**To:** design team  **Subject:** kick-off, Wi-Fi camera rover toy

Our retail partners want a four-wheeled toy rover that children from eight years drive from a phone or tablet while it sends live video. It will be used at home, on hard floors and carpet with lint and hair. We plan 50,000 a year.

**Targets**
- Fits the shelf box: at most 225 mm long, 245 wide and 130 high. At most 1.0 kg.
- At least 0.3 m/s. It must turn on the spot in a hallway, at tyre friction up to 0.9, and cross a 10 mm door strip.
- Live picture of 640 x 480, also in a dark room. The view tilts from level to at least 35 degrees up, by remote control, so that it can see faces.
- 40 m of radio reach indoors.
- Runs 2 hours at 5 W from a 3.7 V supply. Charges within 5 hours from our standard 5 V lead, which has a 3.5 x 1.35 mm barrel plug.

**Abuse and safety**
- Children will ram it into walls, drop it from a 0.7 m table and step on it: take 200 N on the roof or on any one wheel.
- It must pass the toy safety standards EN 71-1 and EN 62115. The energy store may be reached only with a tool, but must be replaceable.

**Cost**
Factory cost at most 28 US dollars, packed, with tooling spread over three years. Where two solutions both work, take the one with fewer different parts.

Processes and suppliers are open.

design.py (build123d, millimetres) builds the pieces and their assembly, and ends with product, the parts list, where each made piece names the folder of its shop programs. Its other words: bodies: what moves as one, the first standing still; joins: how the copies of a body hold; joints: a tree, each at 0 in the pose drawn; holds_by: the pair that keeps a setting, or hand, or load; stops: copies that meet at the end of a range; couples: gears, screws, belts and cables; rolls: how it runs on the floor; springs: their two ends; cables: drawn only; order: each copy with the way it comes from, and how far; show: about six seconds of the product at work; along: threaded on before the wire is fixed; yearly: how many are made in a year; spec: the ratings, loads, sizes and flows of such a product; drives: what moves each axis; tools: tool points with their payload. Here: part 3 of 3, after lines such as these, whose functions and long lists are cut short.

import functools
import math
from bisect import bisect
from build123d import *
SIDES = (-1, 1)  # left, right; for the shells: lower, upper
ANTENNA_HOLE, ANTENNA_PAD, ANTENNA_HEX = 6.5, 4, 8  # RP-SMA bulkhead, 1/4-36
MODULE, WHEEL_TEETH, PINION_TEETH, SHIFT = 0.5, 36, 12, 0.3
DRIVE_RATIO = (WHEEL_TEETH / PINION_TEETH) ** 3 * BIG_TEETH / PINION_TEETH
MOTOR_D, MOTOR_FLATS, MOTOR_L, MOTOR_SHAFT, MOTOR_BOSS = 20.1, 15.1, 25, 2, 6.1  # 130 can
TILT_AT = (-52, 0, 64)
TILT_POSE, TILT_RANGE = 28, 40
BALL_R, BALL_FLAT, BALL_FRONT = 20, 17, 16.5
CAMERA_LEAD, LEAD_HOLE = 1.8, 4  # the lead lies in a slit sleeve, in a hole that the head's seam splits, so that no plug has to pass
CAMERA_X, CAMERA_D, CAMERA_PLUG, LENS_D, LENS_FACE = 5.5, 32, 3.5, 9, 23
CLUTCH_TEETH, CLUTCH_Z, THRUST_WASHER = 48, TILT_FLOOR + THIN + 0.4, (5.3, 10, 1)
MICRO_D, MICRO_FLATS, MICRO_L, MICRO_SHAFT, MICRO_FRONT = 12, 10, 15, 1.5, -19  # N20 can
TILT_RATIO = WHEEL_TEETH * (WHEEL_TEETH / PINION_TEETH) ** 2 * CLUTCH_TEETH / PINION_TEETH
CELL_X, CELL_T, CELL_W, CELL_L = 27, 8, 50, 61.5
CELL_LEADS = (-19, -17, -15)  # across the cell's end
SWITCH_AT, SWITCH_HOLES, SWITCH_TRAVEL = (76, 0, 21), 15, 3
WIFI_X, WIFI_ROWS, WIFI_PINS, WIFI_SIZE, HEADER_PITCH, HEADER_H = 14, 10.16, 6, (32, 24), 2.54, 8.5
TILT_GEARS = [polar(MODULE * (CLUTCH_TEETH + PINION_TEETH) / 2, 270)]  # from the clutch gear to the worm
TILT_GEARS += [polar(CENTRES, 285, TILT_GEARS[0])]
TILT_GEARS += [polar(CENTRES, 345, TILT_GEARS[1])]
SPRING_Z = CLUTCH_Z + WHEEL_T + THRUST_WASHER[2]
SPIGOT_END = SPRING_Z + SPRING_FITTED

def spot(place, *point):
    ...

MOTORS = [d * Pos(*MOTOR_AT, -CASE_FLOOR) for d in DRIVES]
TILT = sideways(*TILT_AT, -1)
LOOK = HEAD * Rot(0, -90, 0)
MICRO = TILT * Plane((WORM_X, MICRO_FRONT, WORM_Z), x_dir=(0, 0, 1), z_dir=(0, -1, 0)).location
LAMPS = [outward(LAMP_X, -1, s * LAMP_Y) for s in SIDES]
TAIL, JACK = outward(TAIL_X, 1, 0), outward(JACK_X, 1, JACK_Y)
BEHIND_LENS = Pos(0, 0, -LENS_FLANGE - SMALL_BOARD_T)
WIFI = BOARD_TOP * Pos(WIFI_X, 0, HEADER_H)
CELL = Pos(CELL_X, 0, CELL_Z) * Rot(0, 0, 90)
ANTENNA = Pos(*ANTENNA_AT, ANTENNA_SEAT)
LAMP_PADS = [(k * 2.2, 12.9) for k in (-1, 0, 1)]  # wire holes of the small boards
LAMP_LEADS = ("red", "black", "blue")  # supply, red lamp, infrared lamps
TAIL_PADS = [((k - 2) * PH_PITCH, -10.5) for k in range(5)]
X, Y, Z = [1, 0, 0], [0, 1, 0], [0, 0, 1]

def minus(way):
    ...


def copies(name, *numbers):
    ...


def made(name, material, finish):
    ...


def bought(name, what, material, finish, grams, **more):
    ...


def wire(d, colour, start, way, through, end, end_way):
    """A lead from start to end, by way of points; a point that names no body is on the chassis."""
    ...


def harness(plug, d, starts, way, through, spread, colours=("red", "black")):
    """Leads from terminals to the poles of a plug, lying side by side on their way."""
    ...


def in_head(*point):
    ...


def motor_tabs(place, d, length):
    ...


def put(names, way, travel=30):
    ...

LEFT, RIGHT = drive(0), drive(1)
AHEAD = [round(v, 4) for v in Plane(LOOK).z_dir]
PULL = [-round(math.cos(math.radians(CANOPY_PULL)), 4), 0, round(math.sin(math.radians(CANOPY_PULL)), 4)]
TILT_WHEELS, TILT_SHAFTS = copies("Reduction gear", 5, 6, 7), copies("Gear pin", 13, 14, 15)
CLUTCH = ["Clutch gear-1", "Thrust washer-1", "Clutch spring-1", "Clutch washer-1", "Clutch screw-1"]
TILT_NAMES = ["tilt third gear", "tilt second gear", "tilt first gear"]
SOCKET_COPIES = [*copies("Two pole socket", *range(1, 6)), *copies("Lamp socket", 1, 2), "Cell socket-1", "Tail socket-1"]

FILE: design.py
PLUG_COPIES = [name.replace("socket", "plug") for name in SOCKET_COPIES]
DRIVE_MOTOR, TILT_MOTOR = "small brushed DC motor 130, 3.7 V, 13000 rpm, 3.7 mN m and 1.9 A stalled, knurled shaft", "micro brushed DC motor N20, 3.7 V, 6000 rpm, 0.5 mN m and 0.3 A stalled, knurled shaft"
CELL_NAME = "lithium polymer pouch cell 805060, 3.7 V, 3000 mAh, with protection board and thermistor"
SWITCH_NAME, ANTENNA_NAME = "slide switch SS-12F15 with ears, 9 mm lever, 3 mm travel, 50 V 0.5 A", "swivel stub antenna 2.4 GHz, 3 dBi, RP-SMA, friction joint"
SHUNT = 0.2  # ohms under each drive motor's bridge, which chops at 0.2 V across it: 1 A
FREE_A = 0.15  # what a drive motor takes to turn itself
WHEEL_NM_PER_A = 0.0037 / (1.9 - FREE_A) * DRIVE_RATIO * 0.65  # the motor's torque through gears that are 65% efficient
SMA = {"d": 6.35, "pitch": 0.706}  # 1/4-36 UNS

product = {
    "name": "Wi-Fi camera toy",
    "yearly": 50000,
    "pieces": {
        **made("Lower shell", "ABS", "white plastic"), **made("Upper shell", "ABS", "white plastic"),
        **made("Front canopy", "PC", "#15151a plastic"), **made("Rear canopy", "PC", "#15151a plastic"), **made("Camera window", "PC", "#30303a clear"),
        **made("Lamp lens", "PC", "#c0281e plastic"), **made("Tail lens", "PC", "#c0281e plastic"),
        **made("Tyre", "TPE", "black rubber"), **made("Rim", "ABS", "#382626 plastic"), **made("Wheel face", "ABS", "white plastic"),
        "Axle": {"folder": "axle", "material": "cold-heading steel C10C", "finish": "zinc steel"},
        **made("Gear case", "ABS", "#2a2a2e plastic"), **made("Gear lid", "ABS", "#2a2a2e plastic"), **made("Motor cap", "ABS", "#2a2a2e plastic"),
        **made("Motor pinion", "acetal (POM)", "white plastic"), **made("Reduction gear", "acetal (POM)", "white plastic"), **made("Output gear", "acetal (POM)", "white plastic"),
        **made("Idler gear", "acetal (POM)", "white plastic"), **made("Axle gear", "acetal (POM)", "white plastic"),
        **made("Clutch gear", "acetal (POM)", "white plastic"), **made("Worm", "acetal (POM)", "white plastic"),
        **made("Head left", "ABS", "black plastic"), **made("Head right", "ABS", "black plastic"), **made("Drag washer", "foam", "black foam"),
        **made("Tilt case", "ABS", "black plastic"), **made("Tilt lid", "ABS", "black plastic"), **made("Camera stand", "ABS", "black plastic"),
        **made("Clutch spring", "spring steel", "steel"), **made("Cell retainer", "ABS", "grey plastic"), **made("Cell pad", "foam", "black foam"), **made("Cell bumper", "foam", "black foam"),
        **made("Main board", "FR4", "green"), **made("Lamp board", "FR4", "black"), **made("Tail board", "FR4", "green"),
        **bought("Drive motor", DRIVE_MOTOR, "steel", "zinc steel", 16.6), **bought("Drive motor shaft", DRIVE_MOTOR, "steel", "steel", 0.27),
        **bought("Motor capacitor", "ceramic disc capacitor 100 nF 50 V", "ceramic", "#c98a3c plastic", 0.1),
        **bought("Tilt motor", TILT_MOTOR, "steel", "zinc steel", 5), **bought("Tilt motor shaft", TILT_MOTOR, "steel", "steel", 0.17),
        **bought("Outer bush", "flanged sintered bush 6 x 10 x 10, flange 14 x 2", "sintered bronze SINT-A50, oil-soaked", "bronze, brass-coloured", 4.31),
        **bought("Inner bush", "flanged sintered bush 4 x 8 x 4, flange 12 x 2", "sintered bronze SINT-A50, oil-soaked", "bronze, brass-coloured", 1.82),
        **bought("Cell", CELL_NAME, "foil pouch, lithium polymer", "silver foil", 48), **bought("Cell guard", CELL_NAME, "circuit board under polyimide tape", "yellow tape", 1.25),
        **bought("Power switch", SWITCH_NAME, "steel", "zinc steel", 1.2), **bought("Switch lever", SWITCH_NAME, "acetal", "black plastic", 0.15),
        **bought("Charge socket", "DC barrel socket 3.5 x 1.35 with flange and solder lugs, 12 V 1 A", "pbt", "black plastic", 0.9),
        **bought("Camera", "camera module 640 x 480 with M7 lens, USB, 5 V 0.3 W", "circuit board, glass", "black plastic", 3.5),
        **bought("Wifi module", "Wi-Fi video module 802.11b/g, USB camera input, 3.3 V UART, 5 V 1 W", "circuit board", "zinc steel", 6),
        **bought("Header socket", "pin socket 1x6, 2.54 mm pitch", "pbt", "black plastic", 0.5),
        **bought("Antenna socket", "RP-SMA bulkhead socket, right angle, for 1.13 coaxial lead", "brass", "gold", 2.8, threads=[{"male": True, **SMA, "from": [0, 0, 7.5], "to": [0, 0, -1]}]),
        **bought("Antenna nut", "panel nut 1/4-36", "brass", "gold", 0.4, threads=[{"male": False, **SMA, "from": [0, 0, 0], "to": [0, 0, 1.8]}]),
        **bought("Antenna base", ANTENNA_NAME, "brass, plastic", "black plastic", 2, threads=[{"male": False, **SMA, "from": [0, 0, 2], "to": [0, 0, 7.5]}]),
        **bought("Antenna stub", ANTENNA_NAME, "plastic", "black plastic", 1.5),
        **{f"{name} {part}": {"bought": f"JST PH {part}, {poles} poles, 2 mm pitch, 2 A", "material": "nylon", "finish": "white plastic", "grams": 0.06 * poles}
           for name, poles in (("Two pole", 2), ("Lamp", 3), ("Tail", 5)) for part in ("socket", "plug")},
        **{f"Cell {part}": {"bought": f"JST VH {part}, 3 poles, 3.96 mm pitch, 10 A", "material": "nylon", "finish": "white plastic", "grams": 0.9} for part in ("socket", "plug")},
        **bought("Cable sleeve", "slit silicone grommet for a 4 mm hole, 4 x 1.8, 1.6 mm panel", "silicone", "black rubber", 0.08),
        **bought("Clutch washer", "large washer ISO 7093 M2.5", "steel", "zinc steel", 0.28),
        **bought("Wheel screw", "pan head screw ISO 7045 M2.5x8 with nylon locking patch", "steel", "zinc steel", 0.52, threads=[{"male": True, "d": 2.5, "pitch": 0.45, "from": [0, 0, 0], "to": [0, 0, -8]}]),
        "Thrust washer": {"bought": "ISO7089 M5"}, "Wheel washer": {"bought": "ISO7089 M2.5"}, "Gear pin": {"bought": "ISO2338 2x16"},
        **{f"{name} screw": {"bought": "TAPPING 2.6x8"} for name in ("Canopy", "Cap", "Drive", "Stand", "Retainer", "Board")},
        **{f"{name} screw": {"bought": "TAPPING 2.2x9.5"} for name in ("Case", "Head", "Clutch", "Tilt lid", "Spacer")},
        "Body screw": {"bought": "TAPPING 2.6x12"}, "Roof screw": {"bought": "TAPPING 2.6x10"}, "Switch screw": {"bought": "TAPPING 2.2x5"},
    },
    "bodies": {
        "chassis": ["Lower shell-1"], **LEFT["bodies"], **RIGHT["bodies"],
        "camera": ["Head left-1", "Head right-1", *copies("Head screw", 1, 2), "Cable sleeve-1", "Camera-1", *CLUTCH],
        **{name: [gear] for name, gear in zip(TILT_NAMES, TILT_WHEELS)},
        "tilt rotor": ["Worm-1", "Tilt motor shaft-1"], "antenna": ["Antenna stub-1"], "switch": ["Switch lever-1"],
    },
    "joins": [
        *LEFT["joins"], *RIGHT["joins"], ["Worm-1", "Tilt motor shaft-1", "press"], *[[pin, "Tilt case-1", "press"] for pin in TILT_SHAFTS],
        ["Camera window-1", "Front canopy-1", "glue"], ["Drag washer-1", "Camera stand-1", "glue"], *[[bumper, "Lower shell-1", "glue"] for bumper in copies("Cell bumper", 1, 2, 3, 4)],
        ["Cell guard-1", "Cell-1", "solder"], ["Cell pad-1", "Lower shell-1", "glue"], ["Cell pad-2", "Cell retainer-1", "glue"],
        *[[socket, "Main board-1", "solder"] for socket in SOCKET_COPIES + copies("Header socket", 1, 2)],
        *[[plug, socket, "press"] for plug, socket in zip(PLUG_COPIES, SOCKET_COPIES)], *[["Wifi module-1", socket, "press"] for socket in copies("Header socket", 1, 2)],
    ],
    "joints": [
        *LEFT["joints"], *RIGHT["joints"],
        {"name": "camera tilt", "type": "hinge", "on": "chassis", "moves": "camera", "at": list(TILT_AT), "axis": Y, "range": [-TILT_POSE, TILT_RANGE - TILT_POSE]},
        *[{"name": name, "type": "hinge", "on": "chassis", "moves": name, "at": spot(TILT, *at, CLUTCH_Z), "axis": Y} for name, at in zip(TILT_NAMES, TILT_GEARS)],
        {"name": "tilt rotor", "type": "hinge", "on": "chassis", "moves": "tilt rotor", "at": spot(MICRO, 0, 0, 0), "axis": minus(Z)},
        {"name": "antenna swivel", "type": "hinge", "on": "chassis", "moves": "antenna", "at": spot(ANTENNA, 0, 0, 10), "axis": Z, "holds_by": ["Antenna base-1", "Antenna stub-1"]},
        {"name": "power", "type": "slide", "on": "chassis", "moves": "switch", "at": list(SWITCH_AT), "axis": Y, "range": [-SWITCH_TRAVEL, 0], "holds_by": ["Power switch-1", "Switch lever-1"]},
    ],
    "stops": [{"joint": "camera tilt", "at": at, "between": ["Head right-1", "Camera stand-1"]} for at in (-TILT_POSE, TILT_RANGE - TILT_POSE)]
    + [{"joint": "power", "at": at, "between": ["Switch lever-1", "Power switch-1"]} for at in (-SWITCH_TRAVEL, 0)],
    "couples": [
        *LEFT["couples"], *RIGHT["couples"],
        {"follows": TILT_NAMES[0], "drive": "camera tilt", "ratio": -CLUTCH_TEETH / PINION_TEETH, "between": [TILT_WHEELS[0], "Clutch gear-1"]},
        *[{"follows": TILT_NAMES[k], "drive": TILT_NAMES[k - 1], "ratio": -WHEEL_TEETH / PINION_TEETH, "between": [TILT_WHEELS[k], TILT_WHEELS[k - 1]]} for k in (1, 2)],
        {"follows": "tilt rotor", "drive": TILT_NAMES[2], "ratio": -WHEEL_TEETH, "between": ["Worm-1", TILT_WHEELS[2]]},
    ],
    "springs": [{"copy": "Clutch spring-1", "from": ["camera", spot(TILT, 0, 0, SPRING_Z)], "to": ["camera", spot(TILT, 0, 0, SPIGOT_END)]}],
    "drives": [
        # 112.5 to 1; at the rated 0.47 A the motor runs at 9700 rpm. The bridge's current limit sets the peak: over the 0.10 N m of a spin on the spot, under the 0.135 that would climb a wall
        *[{"joint": f"{side} front wheel", "by": [f"Drive motor-{n}", f"Drive motor shaft-{n}"], "rated": 0.05, "peak": round((0.2 / SHUNT - FREE_A) * WHEEL_NM_PER_A, 3), "speed": round(9700 * 6 / DRIVE_RATIO)} for n, side in ((1, "left"), (2, "right"))],
        # 1296 to 1; the clutch limits the torque, of which the drag washer takes 0.009 N m
        {"joint": "camera tilt", "by": ["Tilt motor-1", "Tilt motor shaft-1"], "rated": 0.02, "peak": 0.027, "speed": round(6000 * 6 / TILT_RATIO)},
    ],
    "tools": [{"on": "Camera-1", "at": spot(LOOK, 0, 0, LENS_FACE), "payload_kg": 0}],
    "rolls": {"along": minus(X), "wheels": [[f"{side} {end} wheel", f"Tyre-{2 * i + k + 1}"] for i, side in enumerate(("left", "right")) for k, end in enumerate(("front", "rear"))]},

    # Rails:
    #   VUSB 4.8 V, 1 A: the 5 V socket through a 1.5 A resettable fuse and two P-MOSFETs back to back, which block a reversed plug and open from 6.5 V; feeds the TP4056 charger
    #   VBAT 3.7 V, 1.3 A running, 3 A peak: cell with its protection board, 10 A plug, 3 A resettable fuse; charged at 0.9 A, with the cell's thermistor
    #   VM 3.7 V, 3 A peak: VBAT through two P-MOSFETs, which the slide switch starts and the controller holds on; it lets go under 3.2 V and when the charger is plugged in,
    #     so that the cell is never run flat and the charge ends with no load on it; feeds the bridges, the lamps and the 5 V rail
    #   5V 5.1 V, 0.3 A: MT3608 step-up converter; feeds the Wi-Fi module and, through it, the camera
    #   3V3 3.3 V, 0.06 A: AP2112K regulator, from VM or VUSB by two diodes; feeds the controller and the tail lamps, which show charging and full in either position of the switch
    # Loads: left and right motor, 1 A and 2 W at most, stalled or reversed: one DRV8833 each, by their pairs and 2 A plugs; the controller reads each shunt, holds 1 A where a bridge chops higher, and cuts a drive that stalls for 2 s;
    #   tilt motor, 0.3 A: the right DRV8833's second bridge, by its pair; red and infrared lamps, behind the two front lenses and clear of the camera's window: one MOSFET each, by three leads a side;
    #   seven tail lamps: a 74HC595 on the tail board, by five leads; camera: the Wi-Fi module's USB socket, by a four-core lead with a plug at each end;
    #   antenna: the module's U.FL socket, by a coaxial lead with a service loop, plugged in while the roof lies beside the body.
    # There is no stop button: the controller puts the bridges to sleep when the link is lost.
    "cables": [
        *harness("left motor", 1.2, motor_tabs(MOTORS[0], MOTOR_D, MOTOR_L + 3), Y, [{0: [28, -8, 57.5], 1: [29, -8, 70]}, {0: [41, -18, 55], 1: [44, -17, 60]}], X),
        *harness("right motor", 1.2, motor_tabs(MOTORS[1], MOTOR_D, MOTOR_L + 3), minus(Y), [{0: [-13, 8, 57.5], 1: [-12, 8, 70]}, {0: [2, 18, 55], 1: [5, 17, 60]}], X),
        *harness("tilt", 0.9, motor_tabs(MICRO, MICRO_D, MICRO_L + 2), Z, [{0: [-21.3, -30.5, 68], 1: [-29.3, -30.5, 68]}, {0: [-15, -25, 71], 1: [-19, -24, 74]}, [-7, -15, 57]], Y),
        *harness("left lamp", 0.9, [spot(LAMPS[0] * BEHIND_LENS, *p, 0) for p in LAMP_PADS], X, [[-74, -48, 63], [-45, -47, 66], [-27, -42, 73], [-10, -28, 77], [-4, -8, 60]], [0, 0.7, 0.9], LAMP_LEADS),
        *harness("right lamp", 0.9, [spot(LAMPS[1] * BEHIND_LENS, *p, 0) for p in LAMP_PADS], X, [[-74, 48, 63], [-58, 43, 64], [-45, 36, 53], [-28, 27, 49], [-12, 11, 51]], [0, 0.5, 1.2], LAMP_LEADS),
        wire(CAMERA_LEAD, "grey", ("camera", spot(LOOK, CAMERA_PLUG, 0, CAMERA_X - 2)), minus(AHEAD),
             [in_head(8, 0, 0.6), in_head(BALL_R - 4, 0, 0), in_head(BALL_R + 2, 0, 0), [-22, 0, 53], [-14, 0, 64], [-2, 0, 70], [9, 1, 64], [13, 2, 53], [21, 3, 48]], spot(WIFI, -WIFI_SIZE[0] / 2, 3, 5.2), X),
        *harness("cell", 1.6, [spot(CELL, CELL_L / 2, y, CELL_T / 2) for y in CELL_LEADS], Y, [[44, 37.5, 24.5], [45, 37.5, 40], [48, 37.5, 55], [50, 28, 59]], [-1.5, 0, 0], ("white", "black", "red")),
        *harness("switch", 0.9, [spot(Pos(*SWITCH_AT), 0, y, 9) for y in (0, 3)], Z, [[76.5, 7, 41], [70.5, 12, 48]], Y, ("black", "red")),
        *harness("charge", 1, [spot(JACK, 0, s * 2, -10) for s in SIDES], minus(X), [[76.5, -34, 48], [74, -23, 50], [69, -15, 49]], [0, 0, 1.4]),
        *harness("tail", 0.9, [spot(TAIL * BEHIND_LENS, *p, 0) for p in TAIL_PADS], minus(X), [[82, 0, 42], [72, 0, 51]], Y, ("red", "white", "yellow", "green", "black")),
        wire(1.13, "black", spot(ANTENNA, 0, -2.5, -ANTENNA_PAD - 5), minus(Y), [[-2, 35, 82], [14, 34, 79], [40, 36, 75], [59, 29, 72], [59, 14, 71], [44, 9, 71], [26, 9, 71], [14, 17, 70], [19, 27, 69], [36, 26, 67], [53, 15, 63]], spot(WIFI, 13, 6, 5.9), minus(Z)),
    ],
    "order": [
        {"put": ["Lower shell-1"]},
        put(["Power switch-1", "Switch lever-1"], Z, 50), put(copies("Switch screw", 1, 2), Z, 50),
        put(["Cell pad-1", *copies("Cell bumper", 1, 2, 3, 4)], Z, 50), put(["Cell-1", "Cell guard-1"], Z, 50),
        {"group": "retainer", "steps": [{"put": ["Cell retainer-1"]}, put(["Cell pad-2"], minus(Z))]}, put(["@retainer"], Z, 50), put(copies("Retainer screw", 1, 2), Z, 50),
        {"group": "main board", "steps": [{"put": ["Main board-1"]}, put(SOCKET_COPIES + copies("Header socket", 1, 2), Z), put(["Wifi module-1"], Z)]},
        put(["@main board"], Z, 50), put(copies("Board screw", 1, 2, 3, 4), Z, 50),
        {"group": "head", "steps": [{"put": ["Head right-1"]}, put(["Camera-1", "Cable sleeve-1"], minus(Y), 40), put(["Head left-1"], minus(Y)), put(copies("Head screw", 1, 2), Y)]},
        {"group": "tilt motor", "steps": [{"put": ["Tilt motor-1", "Tilt motor shaft-1"]}, put(["Worm-1"], minus(Z))]},
        {"group": "stand", "steps": [{"put": ["Camera stand-1"]}, put(["Drag washer-1"], minus(Y), 40)]},
        {"group": "tilt unit", "steps": [
            {"put": ["Tilt case-1"]}, put(["@head"], Y), *[put([part], minus(Y)) for part in CLUTCH], put(TILT_SHAFTS, minus(Y)),
            put(["@tilt motor"], minus(Y)), *[put([gear], minus(Y)) for gear in TILT_WHEELS], put(["Tilt lid-1"], minus(Y)), put(copies("Tilt lid screw", 1, 2, 3), minus(Y)),
            put(["@stand"], Y, 40), put(copies("Spacer screw", 1, 2), Y, 40)]},
        put(["@tilt unit"], Z, 60), put(copies("Stand screw", 1, 2, 3, 4), Z, 60),
        *LEFT["order"], *RIGHT["order"],
        *[{"group": f"lamp {n}", "steps": [{"put": [f"Lamp lens-{n}"]}, put([f"Lamp board-{n}"], X)]} for n in (1, 2)],
        {"group": "tail lamps", "steps": [{"put": ["Tail lens-1"]}, put(["Tail board-1"], minus(X))]},
        *[put([name], Z) for name in ("@lamp 1", "@lamp 2", "@tail lamps", "Charge socket-1")], put(PLUG_COPIES, Z, 8),
        {"group": "canopy", "steps": [{"put": ["Front canopy-1"]}, put(["Camera window-1"], PULL, 50)]},
        {"group": "roof", "steps": [
            {"put": ["Upper shell-1"]}, put(["@canopy"], minus(Z), 80), put(copies("Canopy screw", 1, 2), minus(Z), 50), put(["Rear canopy-1"], Z), put(copies("Roof screw", 1, 2), minus(Z), 50),
            put(["Antenna socket-1"], minus(Z), 50), put(["Antenna nut-1"], Z), put(["Antenna base-1", "Antenna stub-1"], Z)]},
        put(["@roof"], Z, 70), put(copies("Body screw", *range(1, 7)), minus(Z), 60),
        *LEFT["wheels"], *RIGHT["wheels"],
    ],
    "show": [
        {"light": True, "seconds": 0.4},
        {"move": {"camera tilt": -TILT_POSE}, "seconds": 1},
        {"move": {"roll": 260}, "seconds": 1.6},
        {"move": {"camera tilt": TILT_RANGE - TILT_POSE}, "seconds": 1.5},
        {"move": {"roll": 0, "camera tilt": 0}, "seconds": 1.6},
    ],
    "spec": {"size": [202, 221, 117], "grams": 870, "volts": 3.7, "watts": 5, "run_hours": 2},
}
